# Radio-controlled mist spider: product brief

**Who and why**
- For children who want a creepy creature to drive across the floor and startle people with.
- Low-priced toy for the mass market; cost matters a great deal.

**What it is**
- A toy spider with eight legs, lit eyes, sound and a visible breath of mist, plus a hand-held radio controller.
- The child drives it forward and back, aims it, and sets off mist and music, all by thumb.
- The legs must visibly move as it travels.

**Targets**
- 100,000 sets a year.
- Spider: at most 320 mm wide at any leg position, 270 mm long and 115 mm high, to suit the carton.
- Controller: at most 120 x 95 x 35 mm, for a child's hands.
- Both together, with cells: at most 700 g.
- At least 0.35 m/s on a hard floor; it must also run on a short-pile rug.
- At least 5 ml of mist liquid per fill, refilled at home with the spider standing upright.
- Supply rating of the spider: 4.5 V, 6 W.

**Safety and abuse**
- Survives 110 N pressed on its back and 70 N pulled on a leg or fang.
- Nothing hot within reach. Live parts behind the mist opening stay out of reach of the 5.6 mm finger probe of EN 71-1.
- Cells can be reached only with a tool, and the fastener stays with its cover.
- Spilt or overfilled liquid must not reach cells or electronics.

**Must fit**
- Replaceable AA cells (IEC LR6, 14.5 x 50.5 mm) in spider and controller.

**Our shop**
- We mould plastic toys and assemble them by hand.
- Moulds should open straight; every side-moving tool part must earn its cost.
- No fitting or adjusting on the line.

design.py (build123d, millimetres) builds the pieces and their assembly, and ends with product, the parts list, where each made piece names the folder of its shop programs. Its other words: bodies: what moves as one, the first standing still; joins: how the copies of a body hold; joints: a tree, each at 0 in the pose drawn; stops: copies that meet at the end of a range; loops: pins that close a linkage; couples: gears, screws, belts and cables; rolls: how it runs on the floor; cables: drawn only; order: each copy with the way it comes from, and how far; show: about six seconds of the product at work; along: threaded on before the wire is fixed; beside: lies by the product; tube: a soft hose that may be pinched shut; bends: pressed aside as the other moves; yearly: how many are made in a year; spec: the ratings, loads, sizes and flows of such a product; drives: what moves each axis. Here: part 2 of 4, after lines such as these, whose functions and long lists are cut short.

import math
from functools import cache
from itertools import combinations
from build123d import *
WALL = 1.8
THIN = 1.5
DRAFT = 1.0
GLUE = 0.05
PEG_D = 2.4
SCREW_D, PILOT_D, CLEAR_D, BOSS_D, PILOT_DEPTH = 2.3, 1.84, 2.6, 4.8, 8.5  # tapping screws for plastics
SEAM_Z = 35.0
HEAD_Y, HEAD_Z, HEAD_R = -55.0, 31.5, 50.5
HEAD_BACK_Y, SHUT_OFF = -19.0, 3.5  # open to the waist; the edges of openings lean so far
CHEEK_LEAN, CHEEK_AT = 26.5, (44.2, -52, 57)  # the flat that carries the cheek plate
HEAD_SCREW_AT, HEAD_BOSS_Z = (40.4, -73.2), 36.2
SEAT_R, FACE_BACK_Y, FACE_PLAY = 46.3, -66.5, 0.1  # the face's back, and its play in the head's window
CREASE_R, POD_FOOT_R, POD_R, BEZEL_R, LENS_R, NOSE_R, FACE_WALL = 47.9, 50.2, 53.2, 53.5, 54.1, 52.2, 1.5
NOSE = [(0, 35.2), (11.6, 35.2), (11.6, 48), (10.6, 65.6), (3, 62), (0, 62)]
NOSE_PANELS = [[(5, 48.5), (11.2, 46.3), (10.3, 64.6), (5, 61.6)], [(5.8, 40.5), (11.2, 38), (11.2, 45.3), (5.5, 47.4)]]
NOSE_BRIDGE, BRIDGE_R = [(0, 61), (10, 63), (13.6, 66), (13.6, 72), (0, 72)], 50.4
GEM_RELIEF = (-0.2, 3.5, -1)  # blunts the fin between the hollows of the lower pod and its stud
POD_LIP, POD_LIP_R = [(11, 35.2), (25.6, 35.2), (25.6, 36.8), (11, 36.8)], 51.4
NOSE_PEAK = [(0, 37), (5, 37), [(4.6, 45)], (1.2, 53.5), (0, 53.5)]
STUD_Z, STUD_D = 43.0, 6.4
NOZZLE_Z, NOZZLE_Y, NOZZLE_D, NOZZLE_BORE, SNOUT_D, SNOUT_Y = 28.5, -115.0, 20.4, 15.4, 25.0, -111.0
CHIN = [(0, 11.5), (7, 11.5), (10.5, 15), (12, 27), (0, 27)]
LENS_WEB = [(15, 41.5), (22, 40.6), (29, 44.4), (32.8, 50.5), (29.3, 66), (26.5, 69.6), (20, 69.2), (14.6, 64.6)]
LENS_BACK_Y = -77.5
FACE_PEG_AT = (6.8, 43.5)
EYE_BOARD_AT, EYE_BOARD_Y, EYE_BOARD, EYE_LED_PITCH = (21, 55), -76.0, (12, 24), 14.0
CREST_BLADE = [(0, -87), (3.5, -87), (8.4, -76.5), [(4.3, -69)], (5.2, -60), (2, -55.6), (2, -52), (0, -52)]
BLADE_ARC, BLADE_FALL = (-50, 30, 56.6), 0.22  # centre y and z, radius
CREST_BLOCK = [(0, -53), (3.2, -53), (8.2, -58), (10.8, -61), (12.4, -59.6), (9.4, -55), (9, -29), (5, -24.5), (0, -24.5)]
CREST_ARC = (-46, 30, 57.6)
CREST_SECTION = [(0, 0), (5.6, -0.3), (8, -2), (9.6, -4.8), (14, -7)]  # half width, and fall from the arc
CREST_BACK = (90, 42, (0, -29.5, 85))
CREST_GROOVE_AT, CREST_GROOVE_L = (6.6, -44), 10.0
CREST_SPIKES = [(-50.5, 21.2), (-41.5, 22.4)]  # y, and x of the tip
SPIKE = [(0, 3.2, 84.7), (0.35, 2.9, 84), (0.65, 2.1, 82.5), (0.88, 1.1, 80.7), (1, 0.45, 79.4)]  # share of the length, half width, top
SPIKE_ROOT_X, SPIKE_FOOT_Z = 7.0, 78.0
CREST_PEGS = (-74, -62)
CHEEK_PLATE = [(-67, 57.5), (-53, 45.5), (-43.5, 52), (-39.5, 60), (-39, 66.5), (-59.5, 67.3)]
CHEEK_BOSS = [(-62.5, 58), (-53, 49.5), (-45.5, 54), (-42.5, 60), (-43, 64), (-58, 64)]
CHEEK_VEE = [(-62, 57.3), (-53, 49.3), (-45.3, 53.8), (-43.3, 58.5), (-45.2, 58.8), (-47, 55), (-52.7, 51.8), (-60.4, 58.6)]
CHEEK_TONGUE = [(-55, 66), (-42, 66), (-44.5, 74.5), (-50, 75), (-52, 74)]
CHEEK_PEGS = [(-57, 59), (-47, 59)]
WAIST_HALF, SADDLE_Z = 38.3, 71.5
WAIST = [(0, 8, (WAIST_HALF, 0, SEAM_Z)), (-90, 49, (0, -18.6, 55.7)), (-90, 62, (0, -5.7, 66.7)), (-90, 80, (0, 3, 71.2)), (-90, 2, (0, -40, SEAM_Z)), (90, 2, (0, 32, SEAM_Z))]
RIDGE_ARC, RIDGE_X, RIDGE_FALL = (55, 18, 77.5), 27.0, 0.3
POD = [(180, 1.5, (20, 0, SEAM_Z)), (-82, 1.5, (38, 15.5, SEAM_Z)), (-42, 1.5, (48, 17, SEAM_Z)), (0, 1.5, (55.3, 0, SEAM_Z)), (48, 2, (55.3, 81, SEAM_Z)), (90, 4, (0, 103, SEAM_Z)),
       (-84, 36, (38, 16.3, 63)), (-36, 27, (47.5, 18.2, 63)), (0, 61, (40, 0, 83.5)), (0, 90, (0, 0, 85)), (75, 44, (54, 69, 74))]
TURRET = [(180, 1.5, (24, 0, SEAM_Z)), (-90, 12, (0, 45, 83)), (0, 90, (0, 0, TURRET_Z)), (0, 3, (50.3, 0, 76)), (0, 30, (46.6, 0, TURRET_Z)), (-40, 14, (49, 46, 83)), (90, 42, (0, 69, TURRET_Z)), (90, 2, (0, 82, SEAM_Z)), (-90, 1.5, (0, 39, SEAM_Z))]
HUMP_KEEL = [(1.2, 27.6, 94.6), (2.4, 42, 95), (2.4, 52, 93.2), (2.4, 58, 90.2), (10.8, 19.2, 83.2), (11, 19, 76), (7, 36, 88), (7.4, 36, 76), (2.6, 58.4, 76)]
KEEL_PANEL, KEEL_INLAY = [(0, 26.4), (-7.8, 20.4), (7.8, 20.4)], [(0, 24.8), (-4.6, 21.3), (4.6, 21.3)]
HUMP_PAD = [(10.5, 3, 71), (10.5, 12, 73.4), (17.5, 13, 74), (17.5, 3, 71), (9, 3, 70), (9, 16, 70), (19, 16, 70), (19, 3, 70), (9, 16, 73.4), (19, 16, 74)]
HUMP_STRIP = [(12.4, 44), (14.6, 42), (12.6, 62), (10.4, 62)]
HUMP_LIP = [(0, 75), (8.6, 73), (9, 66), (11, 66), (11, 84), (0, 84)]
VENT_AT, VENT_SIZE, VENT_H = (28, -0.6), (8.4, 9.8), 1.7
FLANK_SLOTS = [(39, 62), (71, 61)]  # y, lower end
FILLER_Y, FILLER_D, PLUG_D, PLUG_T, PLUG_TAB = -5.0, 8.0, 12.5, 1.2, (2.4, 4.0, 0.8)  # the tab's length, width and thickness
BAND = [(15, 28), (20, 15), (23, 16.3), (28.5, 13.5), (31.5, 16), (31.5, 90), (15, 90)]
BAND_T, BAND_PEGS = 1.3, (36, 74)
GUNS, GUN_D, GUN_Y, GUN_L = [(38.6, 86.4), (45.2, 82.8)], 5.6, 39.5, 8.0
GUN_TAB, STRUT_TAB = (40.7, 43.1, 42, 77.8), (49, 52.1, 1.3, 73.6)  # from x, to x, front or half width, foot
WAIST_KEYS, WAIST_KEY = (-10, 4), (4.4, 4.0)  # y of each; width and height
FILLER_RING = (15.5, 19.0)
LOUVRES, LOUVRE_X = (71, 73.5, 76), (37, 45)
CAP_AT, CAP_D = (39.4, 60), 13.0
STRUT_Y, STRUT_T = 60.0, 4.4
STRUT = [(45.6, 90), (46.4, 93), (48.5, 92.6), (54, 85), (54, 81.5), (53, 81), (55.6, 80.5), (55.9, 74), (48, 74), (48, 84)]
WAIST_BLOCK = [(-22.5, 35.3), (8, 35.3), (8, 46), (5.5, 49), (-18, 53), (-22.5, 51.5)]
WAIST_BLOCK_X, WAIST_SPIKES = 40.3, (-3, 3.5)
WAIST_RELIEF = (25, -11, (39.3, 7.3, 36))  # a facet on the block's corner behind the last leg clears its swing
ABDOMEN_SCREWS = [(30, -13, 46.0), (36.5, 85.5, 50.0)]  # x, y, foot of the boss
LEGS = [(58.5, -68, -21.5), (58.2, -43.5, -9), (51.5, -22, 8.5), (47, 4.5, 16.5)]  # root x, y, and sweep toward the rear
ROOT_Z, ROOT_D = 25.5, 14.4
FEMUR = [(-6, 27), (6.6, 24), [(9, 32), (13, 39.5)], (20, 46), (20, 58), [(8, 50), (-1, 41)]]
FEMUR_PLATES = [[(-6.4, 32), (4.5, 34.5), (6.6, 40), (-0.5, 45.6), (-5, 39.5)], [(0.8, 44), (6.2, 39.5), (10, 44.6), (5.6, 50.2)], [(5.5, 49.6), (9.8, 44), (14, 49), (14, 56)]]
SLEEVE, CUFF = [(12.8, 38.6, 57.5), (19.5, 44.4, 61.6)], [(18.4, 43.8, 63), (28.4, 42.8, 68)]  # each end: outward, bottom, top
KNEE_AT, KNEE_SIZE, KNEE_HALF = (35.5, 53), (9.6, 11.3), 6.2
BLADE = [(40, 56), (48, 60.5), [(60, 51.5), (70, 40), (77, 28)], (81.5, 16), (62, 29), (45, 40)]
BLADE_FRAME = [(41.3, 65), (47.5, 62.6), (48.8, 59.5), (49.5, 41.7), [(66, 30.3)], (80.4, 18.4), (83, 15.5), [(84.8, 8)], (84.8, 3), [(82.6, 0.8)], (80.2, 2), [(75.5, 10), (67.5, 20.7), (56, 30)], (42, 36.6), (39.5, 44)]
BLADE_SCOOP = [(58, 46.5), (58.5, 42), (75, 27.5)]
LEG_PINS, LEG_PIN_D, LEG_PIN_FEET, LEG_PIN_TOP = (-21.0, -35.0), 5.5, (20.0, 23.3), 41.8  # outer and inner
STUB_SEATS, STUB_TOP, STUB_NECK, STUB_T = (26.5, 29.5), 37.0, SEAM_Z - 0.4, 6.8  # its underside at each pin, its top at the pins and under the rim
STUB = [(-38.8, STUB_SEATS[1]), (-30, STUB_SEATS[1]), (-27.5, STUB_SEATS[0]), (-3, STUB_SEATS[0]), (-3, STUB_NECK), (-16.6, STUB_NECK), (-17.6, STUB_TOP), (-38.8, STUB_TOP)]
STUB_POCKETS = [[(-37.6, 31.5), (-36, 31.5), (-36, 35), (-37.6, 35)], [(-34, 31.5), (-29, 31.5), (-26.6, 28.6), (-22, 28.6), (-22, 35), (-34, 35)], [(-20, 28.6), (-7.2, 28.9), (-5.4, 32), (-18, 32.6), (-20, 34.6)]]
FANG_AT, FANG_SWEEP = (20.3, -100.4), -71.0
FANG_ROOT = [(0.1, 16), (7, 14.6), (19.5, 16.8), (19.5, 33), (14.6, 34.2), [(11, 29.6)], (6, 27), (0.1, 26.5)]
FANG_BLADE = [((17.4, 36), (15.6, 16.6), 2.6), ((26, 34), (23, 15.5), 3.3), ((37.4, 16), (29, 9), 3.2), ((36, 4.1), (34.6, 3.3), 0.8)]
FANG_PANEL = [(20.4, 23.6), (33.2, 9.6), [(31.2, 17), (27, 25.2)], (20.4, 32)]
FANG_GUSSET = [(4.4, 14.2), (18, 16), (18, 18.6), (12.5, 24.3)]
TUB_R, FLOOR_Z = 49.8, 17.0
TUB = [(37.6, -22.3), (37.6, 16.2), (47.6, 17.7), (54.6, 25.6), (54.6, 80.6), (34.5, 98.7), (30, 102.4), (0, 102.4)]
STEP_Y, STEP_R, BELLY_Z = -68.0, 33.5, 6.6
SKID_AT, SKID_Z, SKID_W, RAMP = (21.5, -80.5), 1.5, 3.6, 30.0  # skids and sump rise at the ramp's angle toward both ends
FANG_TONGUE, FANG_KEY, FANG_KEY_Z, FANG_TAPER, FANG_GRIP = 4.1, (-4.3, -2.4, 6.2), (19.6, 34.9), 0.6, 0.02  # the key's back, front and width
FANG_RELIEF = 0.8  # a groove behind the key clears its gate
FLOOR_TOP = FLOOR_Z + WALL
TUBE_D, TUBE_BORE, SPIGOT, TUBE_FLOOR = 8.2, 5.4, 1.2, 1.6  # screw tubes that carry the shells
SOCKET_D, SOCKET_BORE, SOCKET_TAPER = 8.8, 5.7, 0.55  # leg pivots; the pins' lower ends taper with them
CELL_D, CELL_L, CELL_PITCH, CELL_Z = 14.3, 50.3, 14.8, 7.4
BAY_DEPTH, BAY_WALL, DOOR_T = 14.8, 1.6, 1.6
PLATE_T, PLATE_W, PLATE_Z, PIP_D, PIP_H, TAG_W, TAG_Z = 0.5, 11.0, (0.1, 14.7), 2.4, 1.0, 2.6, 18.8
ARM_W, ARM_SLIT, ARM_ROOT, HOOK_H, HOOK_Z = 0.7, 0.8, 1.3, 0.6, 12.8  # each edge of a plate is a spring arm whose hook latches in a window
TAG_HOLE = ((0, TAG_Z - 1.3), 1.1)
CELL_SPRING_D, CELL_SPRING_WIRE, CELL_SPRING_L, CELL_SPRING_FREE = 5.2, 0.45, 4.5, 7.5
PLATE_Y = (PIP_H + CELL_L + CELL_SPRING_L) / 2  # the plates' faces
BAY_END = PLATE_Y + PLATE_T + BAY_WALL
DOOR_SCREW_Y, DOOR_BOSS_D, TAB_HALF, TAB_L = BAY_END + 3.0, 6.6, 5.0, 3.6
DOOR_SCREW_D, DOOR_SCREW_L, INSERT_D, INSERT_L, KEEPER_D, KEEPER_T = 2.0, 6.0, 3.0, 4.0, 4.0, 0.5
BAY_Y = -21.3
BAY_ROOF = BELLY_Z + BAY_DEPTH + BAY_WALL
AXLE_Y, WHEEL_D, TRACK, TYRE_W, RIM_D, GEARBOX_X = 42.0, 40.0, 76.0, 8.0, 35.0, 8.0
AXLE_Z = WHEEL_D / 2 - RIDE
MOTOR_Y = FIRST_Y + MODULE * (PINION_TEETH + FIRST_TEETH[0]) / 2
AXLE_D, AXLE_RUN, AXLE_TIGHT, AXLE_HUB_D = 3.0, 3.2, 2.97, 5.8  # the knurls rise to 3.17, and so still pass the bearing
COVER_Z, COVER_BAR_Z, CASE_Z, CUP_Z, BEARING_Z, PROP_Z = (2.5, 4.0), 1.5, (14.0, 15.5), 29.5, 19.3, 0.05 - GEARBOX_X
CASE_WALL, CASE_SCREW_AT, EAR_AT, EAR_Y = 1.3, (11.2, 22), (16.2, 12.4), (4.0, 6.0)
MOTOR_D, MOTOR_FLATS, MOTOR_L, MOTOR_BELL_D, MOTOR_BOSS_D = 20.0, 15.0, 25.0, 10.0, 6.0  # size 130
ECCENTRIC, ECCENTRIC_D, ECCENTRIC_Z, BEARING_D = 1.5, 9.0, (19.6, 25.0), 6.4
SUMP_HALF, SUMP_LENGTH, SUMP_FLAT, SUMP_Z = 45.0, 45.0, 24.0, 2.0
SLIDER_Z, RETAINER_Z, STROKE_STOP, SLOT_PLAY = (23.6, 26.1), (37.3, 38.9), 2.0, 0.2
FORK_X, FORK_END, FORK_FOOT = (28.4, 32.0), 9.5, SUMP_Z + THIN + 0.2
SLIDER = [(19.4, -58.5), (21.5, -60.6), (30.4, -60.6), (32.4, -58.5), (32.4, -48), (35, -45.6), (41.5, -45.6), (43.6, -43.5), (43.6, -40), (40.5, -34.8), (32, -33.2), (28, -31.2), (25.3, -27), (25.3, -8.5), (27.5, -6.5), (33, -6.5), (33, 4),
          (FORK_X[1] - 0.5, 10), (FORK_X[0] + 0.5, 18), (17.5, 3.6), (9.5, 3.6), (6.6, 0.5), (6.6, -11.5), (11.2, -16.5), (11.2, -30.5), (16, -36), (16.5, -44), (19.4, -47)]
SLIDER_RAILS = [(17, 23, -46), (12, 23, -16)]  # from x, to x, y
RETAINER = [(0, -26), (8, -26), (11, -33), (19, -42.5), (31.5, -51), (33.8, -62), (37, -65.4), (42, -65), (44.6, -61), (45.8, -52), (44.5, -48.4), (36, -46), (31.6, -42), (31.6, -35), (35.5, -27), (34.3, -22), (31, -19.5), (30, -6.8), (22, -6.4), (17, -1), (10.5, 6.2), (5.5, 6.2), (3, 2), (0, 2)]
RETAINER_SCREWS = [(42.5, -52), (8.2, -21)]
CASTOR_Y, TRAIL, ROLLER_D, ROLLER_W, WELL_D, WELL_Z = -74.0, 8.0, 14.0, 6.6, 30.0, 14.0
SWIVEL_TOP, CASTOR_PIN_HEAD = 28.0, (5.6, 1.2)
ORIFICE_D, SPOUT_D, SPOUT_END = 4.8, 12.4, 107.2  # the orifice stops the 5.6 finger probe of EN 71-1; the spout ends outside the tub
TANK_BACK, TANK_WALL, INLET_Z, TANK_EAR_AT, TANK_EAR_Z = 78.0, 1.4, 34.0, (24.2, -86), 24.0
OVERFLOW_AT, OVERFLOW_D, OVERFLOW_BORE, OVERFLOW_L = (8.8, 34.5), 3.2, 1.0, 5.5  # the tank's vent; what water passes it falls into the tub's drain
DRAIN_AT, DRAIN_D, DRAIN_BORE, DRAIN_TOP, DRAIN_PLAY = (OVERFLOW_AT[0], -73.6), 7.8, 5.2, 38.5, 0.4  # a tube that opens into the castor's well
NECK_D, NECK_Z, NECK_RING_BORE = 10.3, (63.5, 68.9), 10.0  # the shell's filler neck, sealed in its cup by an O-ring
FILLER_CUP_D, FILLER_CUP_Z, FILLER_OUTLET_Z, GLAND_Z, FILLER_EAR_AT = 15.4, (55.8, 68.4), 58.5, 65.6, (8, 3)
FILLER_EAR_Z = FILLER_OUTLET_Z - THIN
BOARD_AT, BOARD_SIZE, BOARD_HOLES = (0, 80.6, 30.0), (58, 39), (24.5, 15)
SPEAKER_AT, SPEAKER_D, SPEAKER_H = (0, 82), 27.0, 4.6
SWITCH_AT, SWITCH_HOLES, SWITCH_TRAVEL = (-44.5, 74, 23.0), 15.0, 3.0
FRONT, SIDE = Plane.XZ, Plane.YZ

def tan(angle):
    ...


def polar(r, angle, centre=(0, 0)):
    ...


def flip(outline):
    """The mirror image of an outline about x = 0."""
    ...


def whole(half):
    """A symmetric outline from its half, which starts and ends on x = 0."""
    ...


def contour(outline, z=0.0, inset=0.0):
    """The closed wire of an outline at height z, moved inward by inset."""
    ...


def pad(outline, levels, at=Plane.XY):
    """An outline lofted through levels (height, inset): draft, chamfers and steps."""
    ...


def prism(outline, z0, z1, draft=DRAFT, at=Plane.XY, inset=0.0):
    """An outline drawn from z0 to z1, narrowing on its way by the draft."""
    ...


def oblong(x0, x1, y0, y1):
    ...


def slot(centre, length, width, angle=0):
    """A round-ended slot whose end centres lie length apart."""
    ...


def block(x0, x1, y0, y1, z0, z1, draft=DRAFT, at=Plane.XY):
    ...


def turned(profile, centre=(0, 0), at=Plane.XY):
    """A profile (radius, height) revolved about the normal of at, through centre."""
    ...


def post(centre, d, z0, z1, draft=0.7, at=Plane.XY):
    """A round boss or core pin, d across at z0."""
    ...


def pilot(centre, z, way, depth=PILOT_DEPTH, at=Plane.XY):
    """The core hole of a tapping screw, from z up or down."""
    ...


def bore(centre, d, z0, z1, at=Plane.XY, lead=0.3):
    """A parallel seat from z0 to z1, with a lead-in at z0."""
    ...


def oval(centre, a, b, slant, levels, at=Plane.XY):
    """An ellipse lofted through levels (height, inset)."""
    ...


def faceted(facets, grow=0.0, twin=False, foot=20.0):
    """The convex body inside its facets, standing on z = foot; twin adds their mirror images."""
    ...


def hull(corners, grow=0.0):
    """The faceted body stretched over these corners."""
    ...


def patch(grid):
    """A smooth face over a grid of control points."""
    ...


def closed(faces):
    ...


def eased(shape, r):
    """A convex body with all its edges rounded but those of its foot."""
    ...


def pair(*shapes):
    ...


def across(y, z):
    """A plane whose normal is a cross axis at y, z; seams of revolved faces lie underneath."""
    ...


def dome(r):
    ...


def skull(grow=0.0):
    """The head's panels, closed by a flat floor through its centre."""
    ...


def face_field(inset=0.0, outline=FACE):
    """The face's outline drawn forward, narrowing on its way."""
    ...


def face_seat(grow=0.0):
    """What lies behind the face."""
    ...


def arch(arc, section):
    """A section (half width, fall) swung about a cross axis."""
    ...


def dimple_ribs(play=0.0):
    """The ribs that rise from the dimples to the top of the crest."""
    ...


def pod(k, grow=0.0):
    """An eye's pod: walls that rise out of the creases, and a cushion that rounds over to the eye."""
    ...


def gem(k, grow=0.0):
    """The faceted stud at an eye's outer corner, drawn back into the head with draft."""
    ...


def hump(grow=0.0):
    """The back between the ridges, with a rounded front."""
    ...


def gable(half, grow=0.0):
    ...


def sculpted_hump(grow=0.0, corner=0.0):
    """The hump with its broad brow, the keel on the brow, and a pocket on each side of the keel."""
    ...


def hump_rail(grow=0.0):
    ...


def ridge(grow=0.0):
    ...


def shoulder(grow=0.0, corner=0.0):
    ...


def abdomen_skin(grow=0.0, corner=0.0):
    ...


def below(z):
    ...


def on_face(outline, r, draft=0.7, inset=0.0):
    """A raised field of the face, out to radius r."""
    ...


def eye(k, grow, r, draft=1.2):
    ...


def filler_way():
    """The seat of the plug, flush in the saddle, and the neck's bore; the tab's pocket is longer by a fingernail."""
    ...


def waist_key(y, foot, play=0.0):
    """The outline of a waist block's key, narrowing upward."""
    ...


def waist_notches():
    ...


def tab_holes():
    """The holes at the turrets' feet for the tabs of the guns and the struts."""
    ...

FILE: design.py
def make_abdomen_shell():
    vent = lambda w, h, dx=0: oblong(VENT_AT[0] + dx - w / 2, VENT_AT[0] + dx + w / 2, VENT_AT[1] - h / 2, VENT_AT[1] + h / 2)
    with BuildPart() as abdomen:
        add(abdomen_skin())
        # The keel's sunk triangle with its inlay; rails along the bands; strips and a lip on the back
        keel = gable(HUMP_KEEL)
        add((prism(KEEL_PANEL, 100, 75, 0) - prism(KEEL_INLAY, 100, 75, 0)) - Pos(0, 0, -0.8) * keel - hump(), mode=Mode.SUBTRACT)
        add(pair(hump_rail()))
        add(pair(prism(HUMP_STRIP, 80, 100, 0) & hump(0.9)))
        add(prism(whole(HUMP_LIP), 80, 100, 0) & hump(1.2))
        # Pads at the foot of the hump, and a ring round the filler
        add(pair(hull(HUMP_PAD)))
        (inner, outer), z = FILLER_RING, SADDLE_Z
        add(turned([(inner / 2 - 0.3, z - 0.3), (outer / 2 + 0.3, z - 0.3), (outer / 2 - 0.5, z + 0.6), (inner / 2 + 0.5, z + 0.6)], (0, FILLER_Y)))
        # Framed blind vents on the waist's ramps, and louvres behind the caps
        add(pair(prism(vent(*VENT_SIZE), 60, 80) & faceted(WAIST, VENT_H, True)))
        add(pair(*(prism(vent(1.8, VENT_SIZE[1] - 3, dx), 60, 80, -DRAFT) - faceted(WAIST, -0.2, True) for dx in (-1.7, 1.7))), mode=Mode.SUBTRACT)
        add(pair(*(block(*LOUVRE_X, y - 0.6, y + 0.6, 80, 95, -DRAFT) - faceted(TURRET, -0.6) for y in LOUVRES)), mode=Mode.SUBTRACT)
        # Upright slots in the flanks, and a sunk panel on each front corner
        add(pair(*(block(51, 60, y - 1.4, y + 1.4, z, 85, -DRAFT) - faceted(POD, -0.6) - faceted(TURRET, 0.1) for y, z in FLANK_SLOTS)), mode=Mode.SUBTRACT)
        add(pair(prism([(48, 20.8), (52, 26), (51.5, 33), (47, 29)], 64, 85, -DRAFT) - faceted(POD, -0.6)), mode=Mode.SUBTRACT)
        add([abdomen_skin(-WALL, WALL / 2), below(SEAM_Z), skull(0.15)], mode=Mode.SUBTRACT)
        # The filler's neck is one with the shell, so that what is spilt stays outside
        r, (end, root) = NECK_D / 2, NECK_Z
        add(turned([(0, end), (r - 0.4, end), (r - 0.03, end + 1), (r + 0.03, root), (PLUG_D / 2 + 1.2, root), (PLUG_D / 2 + 2.4, SADDLE_Z - 1), (0, SADDLE_Z - 1)], (0, FILLER_Y)))
        add(filler_way(), mode=Mode.SUBTRACT)
        # Screw bosses and holes for the trim's pegs
        for x, y, z in ABDOMEN_SCREWS:
            add(pair(post((x, y), BOSS_D, z - SPIGOT, 85, -0.6) & faceted(POD if y > 0 else WAIST, -WALL / 2, y < 0)))
            add(pair(pilot((x, y), z - SPIGOT, 1, 10)), mode=Mode.SUBTRACT)
        add(pair(*(post(p, PEG_D + 2 * GLUE, 84, 100, 0) for p in [CAP_AT, *((RIDGE_X, y) for y in BAND_PEGS)])), mode=Mode.SUBTRACT)
        add([*tab_holes(), *waist_notches()], mode=Mode.SUBTRACT)
    return abdomen.part


# ---------------------------------------------------------------- face and trim
def face_rooms():
    """The hollows behind the snout, the chin and the stud."""
    r = SNOUT_D / 2 - WALL
    snout = turned([(0, 95), (r + 0.1, 95), (r - 0.2, 108.6), (NOZZLE_BORE / 2 + 0.6, 109.4), (0, 109.4)], (0, NOZZLE_Z), FRONT)
    drain = block(-SPOUT_D / 2 - 1.2, SPOUT_D / 2 + 1.2, CHIN[0][1] - 2, CHIN[2][1], 99, SPOUT_END + 0.5, DRAFT, FRONT)  # passes the spout, and lets its drips fall clear
    return [snout, drain, prism(whole(CHIN), 99, 108.3, DRAFT, FRONT, 1.6), post((0, STUD_Z), STUD_D - 3, 101, 108.4, DRAFT, FRONT)]


@cache
def face_hollows(wall=FACE_WALL):
    """The hollows behind the pods, the studs and the nose."""
    studs = [gem(0, -wall)], [gem(1, -wall), Pos(*GEM_RELIEF) * gem(1, -wall)]
    lobes = [pod(k, -wall).fuse(*studs[k]) & face_field(wall) for k in (0, 1)]
    return [*pair(*lobes), on_face(whole(NOSE), NOSE_R - wall, inset=wall)]


def make_face():
    nozzle, (x, z) = (0, NOZZLE_Z), EYE_BOARD_AT
    board_posts = pair(post((x, z), BOSS_D - 0.2, -EYE_BOARD_Y, 110, -0.6, FRONT))
    with BuildPart() as face:
        # Four pods with their studs stand out of a sunk ground, which shows in the creases between them
        add(dome(CREASE_R))
        add(pair(*(pod(k).fuse(gem(k), eye(k, 1.2, BEZEL_R)) for k in (0, 1))))
        add([on_face(whole(NOSE), NOSE_R), on_face(whole(NOSE_BRIDGE), BRIDGE_R), *pair(on_face(POD_LIP, POD_LIP_R))])
        add([on_face(whole(NOSE_PEAK), NOSE_R + 2.2), *pair(*(on_face(o, NOSE_R + 0.9) for o in NOSE_PANELS))])
        add(face_field(), mode=Mode.INTERSECT)
        add(turned([(0, 104), (STUD_D / 2, 104), (STUD_D / 2 - 0.1, 108.8), [(STUD_D / 3.5, 110)], (0.4, 110.4), (0, 110.4)], (0, STUD_Z), FRONT))
        add(turned([(0, 96), (SNOUT_D / 2 + 0.4, 96), (SNOUT_D / 2, -SNOUT_Y - 2), [(SNOUT_D / 2 - 0.6, -SNOUT_Y - 0.6)], (NOZZLE_D / 2, -SNOUT_Y), (NOZZLE_D / 2 - 0.1, -NOZZLE_Y - 0.7), (NOZZLE_D / 2 - 0.8, -NOZZLE_Y), (0, -NOZZLE_Y)], nozzle, FRONT))
        add(pad(whole(CHIN), [(100, 0), (108.6, 0.2), (110, 1.4)], FRONT))
        add(prism([(-0.8, -110.4), (0.8, -110.4), (0, -109.6)], CHIN[0][1], NOZZLE_Z - SNOUT_D / 2 - 0.2, 0), mode=Mode.SUBTRACT)  # seam on the chin
        add([face_seat(GLUE), post((0, HEAD_Y), 2 * TUB_R + 0.4, 5, SEAM_Z + 0.1, 0)], mode=Mode.SUBTRACT)
        add([hollow.cut(*board_posts) for hollow in face_hollows()], mode=Mode.SUBTRACT)
        add([*face_rooms(), post(nozzle, NOZZLE_BORE, 109.4, 116, -DRAFT, FRONT)], mode=Mode.SUBTRACT)
        add(pair(*(eye(k, GLUE, 60) for k in (0, 1))), mode=Mode.SUBTRACT)
        # Pegs, and the posts of the eye boards
        add([*pair(post(FACE_PEG_AT, PEG_D - 0.1, 96.5, 110, -0.6, FRONT) & dome(NOSE_R - 0.8)), *(p & dome(CREASE_R - 0.8) for p in board_posts)])
        add(pair(pilot(EYE_BOARD_AT, -EYE_BOARD_Y, 1, 11, FRONT)), mode=Mode.SUBTRACT)
    return face.part


@cache
def make_left_lens():
    with BuildPart() as lens:
        add(on_face(LENS_WEB, SEAT_R))
        add([eye(k, 0, LENS_R) for k in (0, 1)])
        add([dome(SEAT_R - 1.3), block(0, 60, LENS_BACK_Y, 0, 30, 90, 0), *(eye(k, -1.2, LENS_R - 1.4) for k in (0, 1))], mode=Mode.SUBTRACT)
        add(post(EYE_BOARD_AT, BOSS_D + 0.3, 80, 110, 0, FRONT), mode=Mode.SUBTRACT)
    return lens.part


def crest_block(grow=0.0):
    """The arched block behind the blade."""
    y, z, r = CREST_ARC
    return arch((y, z, r + grow), [(x + grow * bool(x) / 2, fall) for x, fall in CREST_SECTION]) & faceted([CREST_BACK, (-90, 0, (0, -70, 0)), (0, 0, (20, 0, 0)), (0, 90, (0, 0, 95))], grow, True, 70.0)


def spike(y, tip):
    """A horn that curves down onto the head."""
    return Solid.make_loft([Wire([Edge.make_ellipse(top - SPIKE_FOOT_Z, half, across(y, SPIKE_FOOT_Z).offset(SPIKE_ROOT_X + share * (tip - SPIKE_ROOT_X)))]) for share, half, top in SPIKE])


def make_crest():
    with BuildPart() as crest:
        add(prism(whole(CREST_BLADE), 66, 90, 0.6) & skull(1.2))
        add(prism(whole(CREST_BLADE), 66, 90, 0.6, inset=0.8) & arch(BLADE_ARC, [(0, 0), (9, -9 * BLADE_FALL)]))
        add(prism(whole(CREST_BLOCK), 71, 90) & crest_block())
        add(pair(prism(slot(CREST_GROOVE_AT, CREST_GROOVE_L, 1.1, 90), 84, 89, -DRAFT) - crest_block(-0.6)), mode=Mode.SUBTRACT)
        add(pair(*(spike(y, tip) for y, tip in CREST_SPIKES)))
        add([skull(GLUE), *dimple_ribs(0.1)], mode=Mode.SUBTRACT)
        add(block(-6.4, 6.4, -50.5, -31, 75, 90) & crest_block(-WALL), mode=Mode.SUBTRACT)  # cored
        add([post((0, y), PEG_D, 76.5, 90, 0) & skull(0.8) for y in CREST_PEGS])
    return crest.part


@cache
def make_left_cheek_plate():
    layer = lambda t: faceted([(0, CHEEK_LEAN, CHEEK_AT), (-90, 0, (0, -80, 0)), (90, 0, (0, -25, 0)), (180, 0, (20, 0, 0))], t, foot=40.0)
    with BuildPart() as plate:
        add(prism(CHEEK_PLATE, 30, 56, at=SIDE) & layer(1.5))
        add(prism(CHEEK_BOSS, 30, 56, at=SIDE) & layer(2.4))
        add(prism(CHEEK_VEE, 30, 56, 0, SIDE) & layer(3.1))
        add(prism(CHEEK_TONGUE, 25, 56, at=SIDE) & skull(1.4))
        add(skull(GLUE), mode=Mode.SUBTRACT)
        add([post(p, PEG_D, 39.5, 50, 0, SIDE) & layer(1.0) for p in CHEEK_PEGS])
    return plate.part


@cache
def make_left_band():
    with BuildPart() as band:
        add(prism(BAND, 70, 105, 0) & ridge(BAND_T + GLUE))
        add([ridge(GLUE), sculpted_hump(GLUE), hump_rail(GLUE)], mode=Mode.SUBTRACT)
        add([post((RIDGE_X, y), PEG_D, 90.5, 100, 0) & ridge(BAND_T / 2) for y in BAND_PEGS])
    return band.part


@cache
def make_left_guns():
    r, y, (x0, x1, front, foot) = GUN_D / 2, -GUN_Y, GUN_TAB
    barrel = [(0, y - 0.9), (r - 1.7, y - 0.9), (r - 1.6, y), (r - 0.9, y), (r - 0.7, y - 0.3), (r - 0.65, y - 1.3), (r - 0.35, y - 1.5), (r - 0.3, y - 3), (r - 0.05, y - 3.2), (r + 0.05, y - GUN_L), (0, y - GUN_L)]
    with BuildPart() as guns:
        add([turned(barrel, c, FRONT) for c in GUNS])
        add(prism(slot([(a + b) / 2 for a, b in zip(*GUNS)], 5, 3, -29), y - GUN_L, -front, at=FRONT))
        add(block(x0, x1, foot, GUNS[1][1] + 2, y - GUN_L, -front, at=FRONT))  # a tab drops into the shoulder
        add([post(c, GUN_D - 2.6, y - GUN_L, y - 2.6, DRAFT, FRONT) for c in GUNS], mode=Mode.SUBTRACT)
        add(faceted(TURRET, GLUE), mode=Mode.SUBTRACT)
    return guns.part


def make_cap():
    r = CAP_D / 2
    with BuildPart() as cap:
        add(turned([(0, -2.6), (PEG_D / 2, -2.6), (PEG_D / 2, 0), (r - 0.5, 0), (r - 0.6, 1.2), (r - 2, 1.4), (r - 2.2, 2.9), (r - 3.6, 2.9), (r - 3.8, 2.2), (0, 2.2)]))
    return cap.part


@cache
def make_left_strut():
    with BuildPart() as strut:
        add(pad(STRUT, [(-STRUT_Y - STRUT_T / 2, 0.35), (-STRUT_Y - STRUT_T / 4, 0.03), (-STRUT_Y, 0), (-STRUT_Y + STRUT_T / 4, 0.03), (-STRUT_Y + STRUT_T / 2, 0.35)], FRONT))
        add(shoulder(GLUE), mode=Mode.SUBTRACT)
        x0, x1, half, foot = STRUT_TAB  # a tab drops into the shoulder
        add(pad(oblong(x0, x1, foot, 80), [(-STRUT_Y - half, 0.04), (-STRUT_Y, 0), (-STRUT_Y + half, 0.04)], FRONT) - faceted(TURRET, GLUE))
    return strut.part


@cache
def make_left_waist_block():
    x, (azimuth, elevation, corner) = WAIST_BLOCK_X, WAIST_RELIEF
    with BuildPart() as waist:
        add(pad(WAIST_BLOCK, [(34, 0), (x - 1, 0.1), (x, 1.1)], SIDE))
        add([pad(o, [(x - 1, 0), (x + 0.5, 0.05), (x + 1.1, 0.55)], SIDE) for o in ([(-18, 43), (5, 41), (5, 44.5), (-16, 48), (-18, 46.5)], [(-21, 37), (0, 37), (0, 38.8), (-21, 40.4)])])
        add([pad([(y - 2, 48), (y + 2, 48), [(y + 1.6, 55)], (y + 0.6, 60), (y - 0.8, 60), [(y - 1.7, 55)]], [(33, 0), (38, 0.1), (38.4, 0.4)], SIDE) & faceted(WAIST, 2.0, True) for y in WAIST_SPIKES])
        add([faceted(WAIST, GLUE, True), skull(0.2)], mode=Mode.SUBTRACT)
        split(bisect_by=Plane(corner, z_dir=(*polar(1, azimuth), tan(elevation))), keep=Keep.BOTTOM)
        add([prism(waist_key(y, WAIST_BLOCK[0][1] + 0.2), x - 1.5, WAIST_HALF - 2.3, at=SIDE) for y in WAIST_KEYS])  # keys lie in notches of the shell's rim
    return waist.part


# ---------------------------------------------------------------- legs and fangs: x outward, z up, the show face toward -y
def armour(outline, front, back, bevel):
    """A plate on both sides of a limb's middle plane, drafted away from it and bevelled."""
    side = lambda h: [(h - bevel, 0.03 * h), (h - 0.3 * bevel, 0.35 * bevel), (h, bevel)] if bevel > 1.2 else [(h - bevel, 0.03 * h), (h, bevel)]
    return pad(outline, [(-h, inset) for h, inset in reversed(side(back))] + [(0, 0)] + side(front), FRONT)


def sleeve(ends, front, back):
    """A sleeve on a limb, round along its top and bottom, its ends drafted from the middle plane."""
    body = Solid.make_loft([SIDE * contour(slot((0, (low + high) / 2), high - low - 2 * front, 2 * front, 90), u) for u, low, high in ends], ruled=True)
    return body & armour(oblong(ends[0][0] + 0.05, ends[1][0] - 0.05, 30, 75), front + 1, back, 0.3)


@cache
def make_left_leg():
    r, pin_r, (a, b) = ROOT_D / 2, LEG_PIN_D / 2, KNEE_SIZE
    with BuildPart() as leg:
        add(turned([(0, -3.6), (r - 0.8, -3.6), (r - 0.1, -2.9), (r, 0), (r - 0.1, 3.5), (r - 1, 4.5), (r - 1.7, 4.5), (r - 2, 3.9), (0, 3.9)], (0, ROOT_Z), FRONT))
        add(armour(FEMUR, 3.2, 2.9, 1.0))
        add([armour(o, h, h - 0.8, 1.0) for o, h in zip(FEMUR_PLATES, (4.3, 3.8, 4.1))])
        add([sleeve(SLEEVE, 4.7, 3.9), sleeve(CUFF, 5.6, 4.8)])
        add(oval(KNEE_AT, a, b, 0, [(-5.2, 0.9), (-4.3, 0.15), (0, 0), (3.6, 0.15), (5.0, 1.1), (5.9, 2.8), (KNEE_HALF + 0.2, 5.2)], FRONT))
        add([prism(slot((KNEE_AT[0] + du, KNEE_AT[1]), 10, 1.4, 90), KNEE_HALF + 1, KNEE_HALF - 1.1, 5, FRONT) for du in (-2.8, 2.8)], mode=Mode.SUBTRACT)
        add([armour(BLADE, 2.4, 2.0, 0.7), armour(BLADE_FRAME, 3.5, 2.5, 0.9)])
        add(prism(BLADE_SCOOP, 3, 2.0, 0, FRONT), mode=Mode.SUBTRACT)
        # Stub with its two upright pins, flared at their roots
        add(armour(STUB, STUB_T / 2, STUB_T / 2, 0.2))
        for u, foot, seat in zip(LEG_PINS, LEG_PIN_FEET, STUB_SEATS):
            flare = [(pin_r, seat - 0.25), (pin_r + 0.4, seat + 0.15), (pin_r + 0.4, STUB_TOP - 0.15), (pin_r, STUB_TOP + 0.25)]
            add(turned([(0, foot), (pin_r - 0.5, foot), (pin_r - (seat - foot - 0.75) * tan(SOCKET_TAPER), foot + 0.5), *flare, (pin_r, LEG_PIN_TOP - 0.5), (pin_r - 0.5, LEG_PIN_TOP), (0, LEG_PIN_TOP)], (u, 0)))
        # Cored from behind, with a rib between the ends of each pin
        add([prism(o, -4, 1.7, 2, FRONT) for o in STUB_POCKETS], mode=Mode.SUBTRACT)
        add([post((0, ROOT_Z), ROOT_D - 3.4, -6, 2.3, 2, FRONT), oval(KNEE_AT, a - 1.6, b - 1.6, 0, [(-6, 0), (3.0, 0.4), (3.8, 1.3)], FRONT)], mode=Mode.SUBTRACT)
        add(prism([(-3.4, 33.5), (7.3, 32.5), [(11.8, 40.5)], (17.6, 46), (17.6, 57), [(8, 48.5)], (-1.4, 39.4)], -6, 1.7, 2, FRONT), mode=Mode.SUBTRACT)
        add(prism([(20.2, 46), (25.6, 45.4), (24.8, 53), (26.4, 64.2), (20.2, 61.2)], -6, 3.2, 2, FRONT), mode=Mode.SUBTRACT)
        add(prism([(46.6, 36.2), (43, 38.2), (41.9, 42), (45.8, 46), (46.6, 53), (45, 59), (43.3, 62.2), (46, 61.2), (47, 59.4), [(58.8, 50.2), (68.6, 39), (75.4, 27.4)], (80.5, 16), (82.8, 11), (82.8, 3), (81.6, 3), [(76.8, 11.2), (68.8, 22), (57, 31.4)]], -4, 0.9, 2, FRONT), mode=Mode.SUBTRACT)
    return leg.part


def fang_key(front, top, bottom, inset=0.0):
    """The tapered T that wedges a fang in the tub's rim."""
    (rear, shoulder_at, width), tongue = FANG_KEY, FANG_TONGUE / 2 - inset
    foot = tongue - (top - bottom) * tan(SHUT_OFF)
    return prism(oblong(rear, shoulder_at, -width / 2, width / 2), top, bottom, FANG_TAPER, inset=inset).fuse(prism([(-tongue, top), (-foot, bottom), (foot, bottom), (tongue, top)], shoulder_at - 0.5, front, 0, SIDE))


def fang_blade(thinner=0.0):
    """A claw of rounded section that curves down to its point."""
    sides = [[[Vector(u, s * share * half * (1 - thinner), z) for (u, z), share in ((outer, 0), (outer, 4 / 3), (inner, 4 / 3), (inner, 0))] for outer, inner, half in FANG_BLADE] for s in (1, -1)]
    return closed([*map(patch, sides), *(Face(Wire([Edge.make_bezier(*side[end]) for side in sides])) for end in (0, -1))])

def make_fang():
    with BuildPart() as fang:
        add(fang_blade())
        add(prism(FANG_PANEL, -4, 4, 0, FRONT) - fang_blade(0.2), mode=Mode.SUBTRACT)
        add([armour(FANG_ROOT, 2.1, 2.1, 1.3), armour(FANG_GUSSET, 2.5, 2.5, 0.9)])
        add(fang_key(0.45, FANG_KEY_Z[1], FANG_KEY_Z[0]))
    return fang.part


def mirrored(left):
    """The right-hand twin of a piece."""
    with BuildPart() as piece:
        add(mirror(left, Plane.YZ, mode=Mode.PRIVATE))
    return piece.part


def make_right_lens():
    return mirrored(make_left_lens())


def make_right_cheek_plate():
    return mirrored(make_left_cheek_plate())


def make_right_band():
    return mirrored(make_left_band())


def make_right_guns():
    return mirrored(make_left_guns())


def make_right_strut():
    return mirrored(make_left_strut())


def make_right_waist_block():
    return mirrored(make_left_waist_block())


def make_right_leg():
    return mirrored(make_left_leg())


def make_right_slider():
    return mirrored(make_left_slider())


# ---------------------------------------------------------------- cell bays, doors and contacts
def lanes(cells):
    return [(k - (cells - 1) / 2) * CELL_PITCH for k in range(cells)]


def contacts(cells):
    """Each plate as (x, end of the bay, link or terminal); the cells lie head to tail in series."""
    x = lanes(cells)
    links = [((a + b) / 2, -1 if k % 2 == 0 else 1, True) for k, (a, b) in enumerate(zip(x, x[1:]))]
    return links + [(x[0], 1, False), (x[-1], -1 if cells % 2 else 1, False)]


def bay_housing(cells, parting):
    """The box round the cells, widest at the parting, with the door's screw boss and the bridge for its tab."""
    half = cells * CELL_PITCH / 2 + BAY_WALL + 0.3
    box = pad(oblong(-half, half, -BAY_END - 0.2, BAY_END + 0.2), [(0, parting * tan(DRAFT)), (parting, 0), (BAY_DEPTH + BAY_WALL, 0.3)])
    bridge = block(-TAB_HALF - 1.9, TAB_HALF + 1.9, -BAY_END - TAB_L - 0.8, -BAY_END - 1.4, 0.5, -DOOR_T - 1.9)
    r = DOOR_BOSS_D / 2
    boss = pad([(r, BAY_END - 0.5), (r, DOOR_SCREW_Y), [(0, DOOR_SCREW_Y + r)], (-r, DOOR_SCREW_Y), (-r, BAY_END - 0.5)], [(0, parting * tan(DRAFT)), (parting, 0), (12, 0.2)])
    return [box, boss, bridge]


def tab_window():
    """The opening over the bridge, through which its upper face is moulded."""
    return block(-TAB_HALF - 0.3, TAB_HALF + 0.3, -BAY_END - TAB_L - 1.0, -BAY_END - 1.2, -DOOR_T - 0.15, 13, -0.7)


def bay_rooms(cells):
    half, end = cells * CELL_PITCH / 2, PLATE_Y - 1.7
    room = eased(block(-half - 0.15, half + 0.15, -end - 0.15, end + 0.15, 0, BAY_DEPTH, 0.6), BAY_WALL / 2)
    for x in lanes(cells)[1:]:
        room -= block(x - CELL_PITCH / 2 - 0.6, x - CELL_PITCH / 2 + 0.6, -18, 18, BAY_DEPTH, BAY_DEPTH - 3.5)
    seat, r = KEEPER_T + INSERT_L, INSERT_D / 2
    rooms = [room, turned([(0, 0), (KEEPER_D / 2 + 0.2, 0), (KEEPER_D / 2 + 0.2, KEEPER_T), (r, KEEPER_T), (r, seat), (r - 0.3, seat), (r - 0.36, 10.5), (0, 10.5)], (0, DOOR_SCREW_Y))]
    for x, side, link in contacts(cells):
        w, back = (PLATE_W + link * CELL_PITCH) / 2, PLATE_Y + PLATE_T
        rooms.append(block(x - w - 0.25, x + w + 0.25, side * (back - 1.0), side * (back + 0.15), 0, BAY_DEPTH, 0.55))
        rooms.append(block(x - w + 1.2, x + w - 1.2, side * (end - 1), side * (back - 0.3), 0, BAY_DEPTH, 0.55))
        if not link:
            rooms.append(block(x - TAG_W / 2 - 0.2, x + TAG_W / 2 + 0.2, side * (back - 1.0), side * (back + 0.02), BAY_DEPTH - 1, BAY_DEPTH + 2, 0))
    return rooms


def hook_windows(cells):
    """The openings in the bay's roof, through which the ledges for the plates' hooks are moulded."""
    back, windows = PLATE_Y + PLATE_T, []
    for x, side, link in contacts(cells):
        w = (PLATE_W + link * CELL_PITCH) / 2
        windows += [block(x + s * (w - 0.3), x + s * (w + 1.3), side * (back - 1.05), side * (back + 0.2), HOOK_Z - 0.25, BAY_DEPTH + BAY_WALL, -DRAFT) for s in (1, -1)]
    return windows


def door_outline(cells):
    half = cells * CELL_PITCH / 2 + BAY_WALL
    return whole([(0, -BAY_END - TAB_L), (TAB_HALF - 1, -BAY_END - TAB_L), (TAB_HALF, -BAY_END - TAB_L + 1), (TAB_HALF, -BAY_END), (half, -BAY_END), (half, BAY_END), (7, BAY_END), (3, DOOR_SCREW_Y + 2.7), (0, DOOR_SCREW_Y + 2.7)])


def door(cells):
    with BuildPart() as part:
        add(pad(door_outline(cells), [(0, 0), (0.4 - DOOR_T, 0.02), (-DOOR_T, 0.4)]))
        add([block(x - CELL_PITCH / 2 - 0.6, x - CELL_PITCH / 2 + 0.6, -20, 20, 0, 2.5) for x in lanes(cells)[1:]])
        add(post((0, DOOR_SCREW_Y), DOOR_SCREW_D + 0.4, -DOOR_T, 0, 0), mode=Mode.SUBTRACT)
        add([block(-6, 6, y - 0.5, y + 0.5, -DOOR_T, 0.3 - DOOR_T, 0) for y in (18, 20.5, 23)], mode=Mode.SUBTRACT)
    return part.part


def make_cell_door():
    return door(3)


def make_handset_door():
    return door(2)


def plate_outline(link):
    w, (low, high) = (PLATE_W + link * CELL_PITCH) / 2, PLATE_Z
    tag = [] if link else [(TAG_W / 2, high), (TAG_W / 2, TAG_Z), (-TAG_W / 2, TAG_Z), (-TAG_W / 2, high)]
    arm, body = w - ARM_W, w - ARM_W - ARM_SLIT
    edge = [(w, low), (w, HOOK_Z), (w + HOOK_H, HOOK_Z), (w + HOOK_H, HOOK_Z + 0.4), (w, high), (arm, high), (arm, ARM_ROOT), (body, ARM_ROOT), (body, high)]
    return [*edge, *tag, *flip(edge)]


def pips(link):
    return [(x, CELL_Z) for x in lanes(1 + link)]


def contact_plate(link):
    with BuildPart() as plate:
        add(prism(plate_outline(link), 0, PLATE_T, 0))
        for centre in pips(link):
            pip = lambda z: turned([(0, z), (PIP_D / 2 + PIP_H, z), (PIP_D / 2, z + PIP_H), (0, z + PIP_H)], centre)
            add(pip(PLATE_T))
            add(pip(0), mode=Mode.SUBTRACT)
        if not link:
            add(post(*TAG_HOLE, 0, PLATE_T, 0), mode=Mode.SUBTRACT)
    return plate.part


def make_link_plate():
    return contact_plate(True)


def make_terminal_plate():
    return contact_plate(False)


def tube(d, inner, length):
    with BuildPart() as part:
        with BuildSketch():
            Circle(d / 2)
            Circle(inner / 2, mode=Mode.SUBTRACT)
        extrude(amount=length)
    return part.part


def make_cell_spring():
    return tube(CELL_SPRING_D, CELL_SPRING_D - 2 * CELL_SPRING_WIRE, CELL_SPRING_L)


# ---------------------------------------------------------------- tub
def leg_pin(k, driven):
    """Where the pivot or the driven pin of left leg k stands: legs 1 and 3 turn on their outer pin, 2 and 4 on their inner."""
    x, y, sweep = LEGS[k]
    return polar(LEG_PINS[(k + driven) % 2], sweep, (x, y))


def screw_tube(centre, foot, top):
    return post(centre, TUBE_D + 0.6, foot, top)


def screw_way(centre, foot, top):
    """The counterbore for a screw from below, its hole, and the seat of the boss that it draws down."""
    seat = top - SPIGOT
    return [post(centre, TUBE_BORE + 0.2, foot, seat - TUBE_FLOOR, 0.55), post(centre, CLEAR_D, seat - TUBE_FLOOR - 1, top, 0), bore(centre, BOSS_D + 0.25, top, seat)]


def shell_screws():
    return [((s * x, y), z) for x, y, z in [(*HEAD_SCREW_AT, HEAD_BOSS_Z), *ABDOMEN_SCREWS] for s in (1, -1)]


BAY = Pos(0, BAY_Y, BELLY_Z)
TUB_OUTLINE = [*TUB[:-1], *flip(TUB[:-1]), [(0, HEAD_Y - TUB_R)]]
FANG = Pos(*FANG_AT) * Rot(0, 0, FANG_SWEEP)


def step(grow):
    """The round step under the head."""
    top = FLOOR_TOP if grow else FLOOR_Z + 0.5
    back = BAY_Y - BAY_END + (0.1 if grow else 1.2)
    return pad([(math.sqrt(STEP_R**2 - (back - STEP_Y) ** 2), back), (-math.sqrt(STEP_R**2 - (back - STEP_Y) ** 2), back), [(0, STEP_Y - STEP_R)]], [(top, -grow), (BELLY_Z + 1.2 - grow, 0.5 - grow), (BELLY_Z - grow, 1.4 - grow)])


def sump(grow):
    """The trough round the drive."""
    top = FLOOR_TOP if grow else FLOOR_Z + 0.5
    flat, run = SUMP_FLAT / 2 + grow * tan(RAMP / 2), (top - SUMP_Z + grow) / tan(RAMP)
    keel = prism([(AXLE_Y - flat, SUMP_Z - grow), (AXLE_Y + flat, SUMP_Z - grow), (AXLE_Y + flat + run, top), (AXLE_Y - flat - run, top)], -60, 60, 0, SIDE)
    return keel & block(-SUMP_HALF - grow, SUMP_HALF + grow, AXLE_Y - SUMP_LENGTH / 2 - grow, AXLE_Y + SUMP_LENGTH / 2 + grow, top, SUMP_Z - 1)


def skid():
    (x, y), run = SKID_AT, (BELLY_Z - SKID_Z) / tan(RAMP)
    return hull([(x + s * w / 2, y + t * half, z) for w, half, z in ((SKID_W, run + 0.5, BELLY_Z), (SKID_W - 0.6, 0.5, SKID_Z)) for s in (1, -1) for t in (1, -1)])


def rim_notches():
    """The gaps in the rim for the legs, the fangs and the spout."""
    relief = block(FANG_KEY[0] - FANG_RELIEF, FANG_KEY[0] + 1, -1.4, 1.4, SEAM_Z, FANG_KEY_Z[0] - 0.2, FANG_TAPER)
    notches = [FANG * fang_key(2, SEAM_Z, FANG_KEY_Z[0] - 0.2, FANG_GRIP).fuse(relief)]
    for k, (x, y, sweep) in enumerate(LEGS):
        pivot = LEG_PINS[k % 2]
        half = lambda u: STUB_T / 2 + 0.5 + (u - pivot) * tan(7.5)
        notches.append(Pos(x, y) * Rot(0, 0, sweep) * prism([(-16, -half(-16)), (0, -half(0)), (0, half(0)), (-16, half(-16))], STUB_SEATS[0] - 0.6, SEAM_Z + 1, -SHUT_OFF))
    return [*pair(*notches), block(-SPOUT_D / 2 - 0.4, SPOUT_D / 2 + 0.4, -107, -100, NOZZLE_Z - SPOUT_D / 2 - 0.4, SEAM_Z + 1, -SHUT_OFF)]


def leg_socket(k):
    r, top, foot = SOCKET_BORE / 2, STUB_SEATS[k % 2] - 0.1, LEG_PIN_FEET[k % 2] - 0.2
    return turned([(0, top), (r + 0.4, top), (r, top - 0.4), (r - (top - 0.4 - foot) * tan(SOCKET_TAPER), foot), (0, foot)], leg_pin(k, 0))


def board_posts():
    return [(BOARD_AT[0] + s * BOARD_HOLES[0], BOARD_AT[1] + t * BOARD_HOLES[1]) for s, t in ((1, 1), (-1, -1), (1, -1), (-1, 1))]


def drain_way():
    return post(DRAIN_AT, DRAIN_BORE, DRAIN_TOP, WELL_Z, 0.55)


def make_tub():
    ears = [(GEARBOX_X + EAR_AT[1], AXLE_Y + s * EAR_AT[0]) for s in (1, -1)]
    ear_z, motor_z, saddle, motor_back = AXLE_Z + EAR_Y[0], AXLE_Z + MOTOR_Y, GEARBOX_X + CASE_Z[1] + 0.3, GEARBOX_X + CASE_Z[1] + MOTOR_L
    switch = [(SWITCH_AT[0], SWITCH_AT[1] + s * SWITCH_HOLES / 2) for s in (1, -1)]
    castor, wall_rib = (0, CASTOR_Y), lambda x0, x1, y: block(x0, x1, y - 0.7, y + 0.7, FLOOR_Z + 1, SEAM_Z - 0.3, 0.55)
    with BuildPart() as tub:
        add(pad(TUB_OUTLINE, [(SEAM_Z, 0), (FLOOR_Z + 0.8, 0.45), (FLOOR_Z, 1.2)]))
        add([step(0), sump(0), *pair(skid())])
        add([pad(TUB_OUTLINE, [(SEAM_Z, WALL), (FLOOR_TOP + 0.8, WALL + 0.4), (FLOOR_TOP, WALL + 1.2)]), step(-WALL), sump(-THIN)], mode=Mode.SUBTRACT)
        # Cell bay, castor well, the tank's posts and the fangs' pockets
        add([BAY * s for s in bay_housing(3, FLOOR_Z + 0.9 - BELLY_Z)])
        add([post(castor, WELL_D + 2 * THIN, BELLY_Z + 1, WELL_Z + THIN, DRAFT), post(castor, BEARING_D + 0.4, WELL_Z + 1, SWIVEL_TOP)])
        add(pair(post(TANK_EAR_AT, BOSS_D + 0.2, BELLY_Z + 1.4, TANK_EAR_Z)))
        add(pair(FANG * block(FANG_KEY[0] - FANG_RELIEF - 1.2, -1.3, -FANG_KEY[2] / 2 - 1.4, FANG_KEY[2] / 2 + 1.4, FLOOR_Z + 1, SEAM_Z - 0.1, FANG_TAPER)))
        # The drain, with a notch into which the tank's overflow is lowered
        (x, z), half = OVERFLOW_AT, OVERFLOW_D / 2 + DRAIN_PLAY
        add(post(DRAIN_AT, DRAIN_D, WELL_Z + 1, DRAIN_TOP, 0.55))
        add([drain_way(), block(x - half, x + half, -TANK_BACK, DRAIN_AT[1], z - half, DRAIN_TOP, -DRAFT)], mode=Mode.SUBTRACT)
        # Leg pivots, of which the inner ones guide the sliders; the sliders' rails; the retainer's posts and the shells' screw tubes, tied to the wall
        add(pair(*(post(leg_pin(k, 0), SOCKET_D, FLOOR_Z + 1, STUB_SEATS[k % 2] - 0.1) for k in range(4))))
        add(pair(*(block(x0, x1, y - 0.7, y + 0.7, BAY_ROOF - 0.5, SLIDER_Z[0] - 0.05) for x0, x1, y in SLIDER_RAILS)))
        add(pair(*(post(c, BOSS_D + 0.4, FLOOR_Z + 1, RETAINER_Z[0], 0.55) for c in RETAINER_SCREWS)))
        add([screw_tube(c, FLOOR_Z + 0.5, z) for c, z in shell_screws()])
        add(pair(wall_rib(RETAINER_SCREWS[0][0], TUB_R - 0.9, RETAINER_SCREWS[0][1]), wall_rib(ABDOMEN_SCREWS[0][0], TUB[0][0] - 0.8, ABDOMEN_SCREWS[0][1])))
        # Gearbox posts, the saddles that pilot the axles' bearings, and motor cradles
        add(pair(*(post(c, BOSS_D + 0.2, SUMP_Z, ear_z) - (below(FLOOR_Z) - sump(-THIN / 2)) for c in ears)))
        r = BEARING_D / 2 + 0.1
        cradle = [(AXLE_Y - r, AXLE_Z), [(AXLE_Y, AXLE_Z - r)], (AXLE_Y + r, AXLE_Z), (AXLE_Y + r + 1.2, AXLE_Z + 4), (AXLE_Y - r - 1.2, AXLE_Z + 4)]
        add(pair(block(saddle, saddle + 1.5, AXLE_Y - 6, AXLE_Y + 6, SUMP_Z + 1, AXLE_Z + 3, 0.55) - prism(cradle, 0, 40, 0, SIDE)))
        add(pair(block(motor_back - 0.1, motor_back + 1.9, AXLE_Y - 8, AXLE_Y + 8, FLOOR_Z + 1, motor_z, 0.55), *(wall_rib(motor_back + 1, TUB[3][0] - 0.8, AXLE_Y + s * 6.5) for s in (1, -1))))
        add(pair(post((AXLE_Y, motor_z + 0.3), MOTOR_BELL_D + 0.8, motor_back - 1, motor_back + 3, 0, SIDE)), mode=Mode.SUBTRACT)
        # Fences that keep the cells' lead off the sliders
        add(pair(block(3.6, 4.8, -16, 4, BAY_ROOF - 0.5, SLIDER_Z[1] + 0.5, 0.55)))
        # Board posts, speaker ring and switch bosses
        add([post(c, BOSS_D + 0.2, FLOOR_Z + 1, BOARD_AT[2]) for c in board_posts()] + [post(c, 2.3, BOARD_AT[2] - 1, BOARD_AT[2] + 2) for c in board_posts()[2:]])
        add(post(SPEAKER_AT, SPEAKER_D + 2.6, FLOOR_Z + 1, FLOOR_TOP + 2.5) - post(SPEAKER_AT, SPEAKER_D + 0.2, FLOOR_Z, FLOOR_TOP + 3, -DRAFT))
        add([post(c, BOSS_D - 0.4, FLOOR_Z + 1, SWITCH_AT[2]) for c in switch])
        # Rooms and holes from below
        add([BAY * s for s in (*bay_rooms(3), *hook_windows(3), tab_window())], mode=Mode.SUBTRACT)
        add([post(castor, WELL_D, BELLY_Z, WELL_Z, DRAFT), bore(castor, AXLE_RUN, SWIVEL_TOP, WELL_Z)], mode=Mode.SUBTRACT)
        add([s for c, z in shell_screws() for s in screw_way(c, FLOOR_Z - 1, z)], mode=Mode.SUBTRACT)
        add(pair(block(GEARBOX_X + ECCENTRIC_Z[1] - 0.5, (TRACK + TYRE_W) / 2 + 0.8, AXLE_Y - WHEEL_D / 2 + 0.6, AXLE_Y + WHEEL_D / 2 - 0.6, SUMP_Z, AXLE_Z, 0)), mode=Mode.SUBTRACT)
        add([post(polar(r, 360 * k / n, SPEAKER_AT), 1.8, FLOOR_Z, FLOOR_TOP, 0) for r, n in ((0, 1), (4.5, 6), (9, 12)) for k in range(n)], mode=Mode.SUBTRACT)
        add(block(SWITCH_AT[0] - 1.8, SWITCH_AT[0] + 1.8, SWITCH_AT[1] - 3.3, SWITCH_AT[1] + 3.3, FLOOR_Z, FLOOR_TOP, 0), mode=Mode.SUBTRACT)
        # Holes and notches from above
        add(pair(*(leg_socket(k) for k in range(4))), mode=Mode.SUBTRACT)
        add(pair(prism(slot(leg_pin(3, 1), 2 * STROKE_STOP, LEG_PIN_D + 0.5, 90 + LEGS[3][2]), LEG_PIN_FEET[0] - 0.4, BAY_ROOF + 0.1, -DRAFT)), mode=Mode.SUBTRACT)  # room for the last leg's driven pin
        add(pair(*(pilot(c, RETAINER_Z[0], -1, 11) for c in RETAINER_SCREWS), *(pilot(c, ear_z, -1, 11) for c in ears), pilot(TANK_EAR_AT, TANK_EAR_Z, -1, 11)), mode=Mode.SUBTRACT)
        add([pilot(c, BOARD_AT[2], -1) for c in board_posts()[:2]] + [post(c, 1.6, SWITCH_AT[2], FLOOR_Z + 0.95) for c in switch], mode=Mode.SUBTRACT)
        add(rim_notches(), mode=Mode.SUBTRACT)
    return tub.part


# ---------------------------------------------------------------- leg linkage
def slider_ways():
    """The cross slots that push the legs; each has a lead-in from above."""
    low, high = SLIDER_Z
    return [pad(slot(leg_pin(k, 1), 1.8, LEG_PIN_D + SLOT_PLAY), [(low, 0), (high - 0.6, 0), (high, -0.6)]) for k in range(4)]


def fork_gap(x0, x1):
    """The gap in which the eccentric turns, with a lead-in from above."""
    high, jaw, z = SLIDER_Z[1], (ECCENTRIC_D + SLOT_PLAY) / 2, AXLE_Z - ECCENTRIC - 0.3
    gap = whole([(0, high), (jaw + 1.6, high), (jaw + 0.1, high - 3), (jaw, z), [polar(jaw, -45, (0, z))], (0, z - jaw)])
    return Pos(0, AXLE_Y) * prism(gap, x0, x1, 0, SIDE)


@cache
def make_left_slider():
    """Lies under the legs' stubs. Its deep arm slides on the tub's floor and bears the motor's stall when a leg is held."""
    (low, high), sole = SLIDER_Z, FLOOR_TOP + 0.1
    arm = [(2, high), (2, low), (9, sole), (AXLE_Y - 16, sole), (AXLE_Y - FORK_END, FORK_FOOT + 4), (AXLE_Y - 6, FORK_FOOT), (AXLE_Y + 6, FORK_FOOT), (AXLE_Y + FORK_END, FORK_FOOT + 6), (AXLE_Y + FORK_END + 1, high)]
    with BuildPart() as slider:
        add(prism(SLIDER, high, low))
        add(prism(arm, 20, 40, 0, SIDE) & block(*FORK_X, 2.5, AXLE_Y + FORK_END, high, 0, 0.55))
        add([*slider_ways(), fork_gap(FORK_X[0] - 1, FORK_X[1] + 1)], mode=Mode.SUBTRACT)
        # Long slots ride on the sockets of the inner pivots
        add([pad(slot(leg_pin(k, 0), 2 * STROKE_STOP - SLOT_PLAY, SOCKET_D + 0.05, 90), [(low, -0.5), (low + 0.5, 0), (high, 0)]) for k in (1, 3)], mode=Mode.SUBTRACT)
    return slider.part


def retainer_ways():
    """The legs' upper bearings, and the notches by which the screw tubes pilot the retainer; each has a lead-in from below."""
    return pair(*(bore(leg_pin(k, 0), SOCKET_BORE, RETAINER_Z[0], LEG_PIN_TOP, lead=0.8) for k in range(4)), bore(ABDOMEN_SCREWS[0][:2], TUBE_D + 0.3, *RETAINER_Z))


def make_leg_retainer():
    low, high = RETAINER_Z
    with BuildPart() as retainer:
        add(prism(whole(RETAINER), low, high))
        add(pair(*(post(leg_pin(k, 0), SOCKET_D - 0.2, high - 0.5, LEG_PIN_TOP - 0.8, DRAFT) for k in range(4)), post(FILLER_EAR_AT, BOSS_D + 0.2, high, FILLER_EAR_Z, 0.55)))
        add(pair(block(4.6, 5.8, -15, -3, high, high + 4)))  # fences that keep the leads on the centre line
        add([*retainer_ways(), *pair(post(leg_pin(2, 1), LEG_PIN_D + 4.6, low, high, 0), *(post(c, CLEAR_D, low, high, 0) for c in RETAINER_SCREWS))], mode=Mode.SUBTRACT)
        add(pair(pilot(FILLER_EAR_AT, FILLER_EAR_Z, -1, 10), post(FILLER_EAR_AT, 2.4, low, low + 7.5)), mode=Mode.SUBTRACT)
    return retainer.part
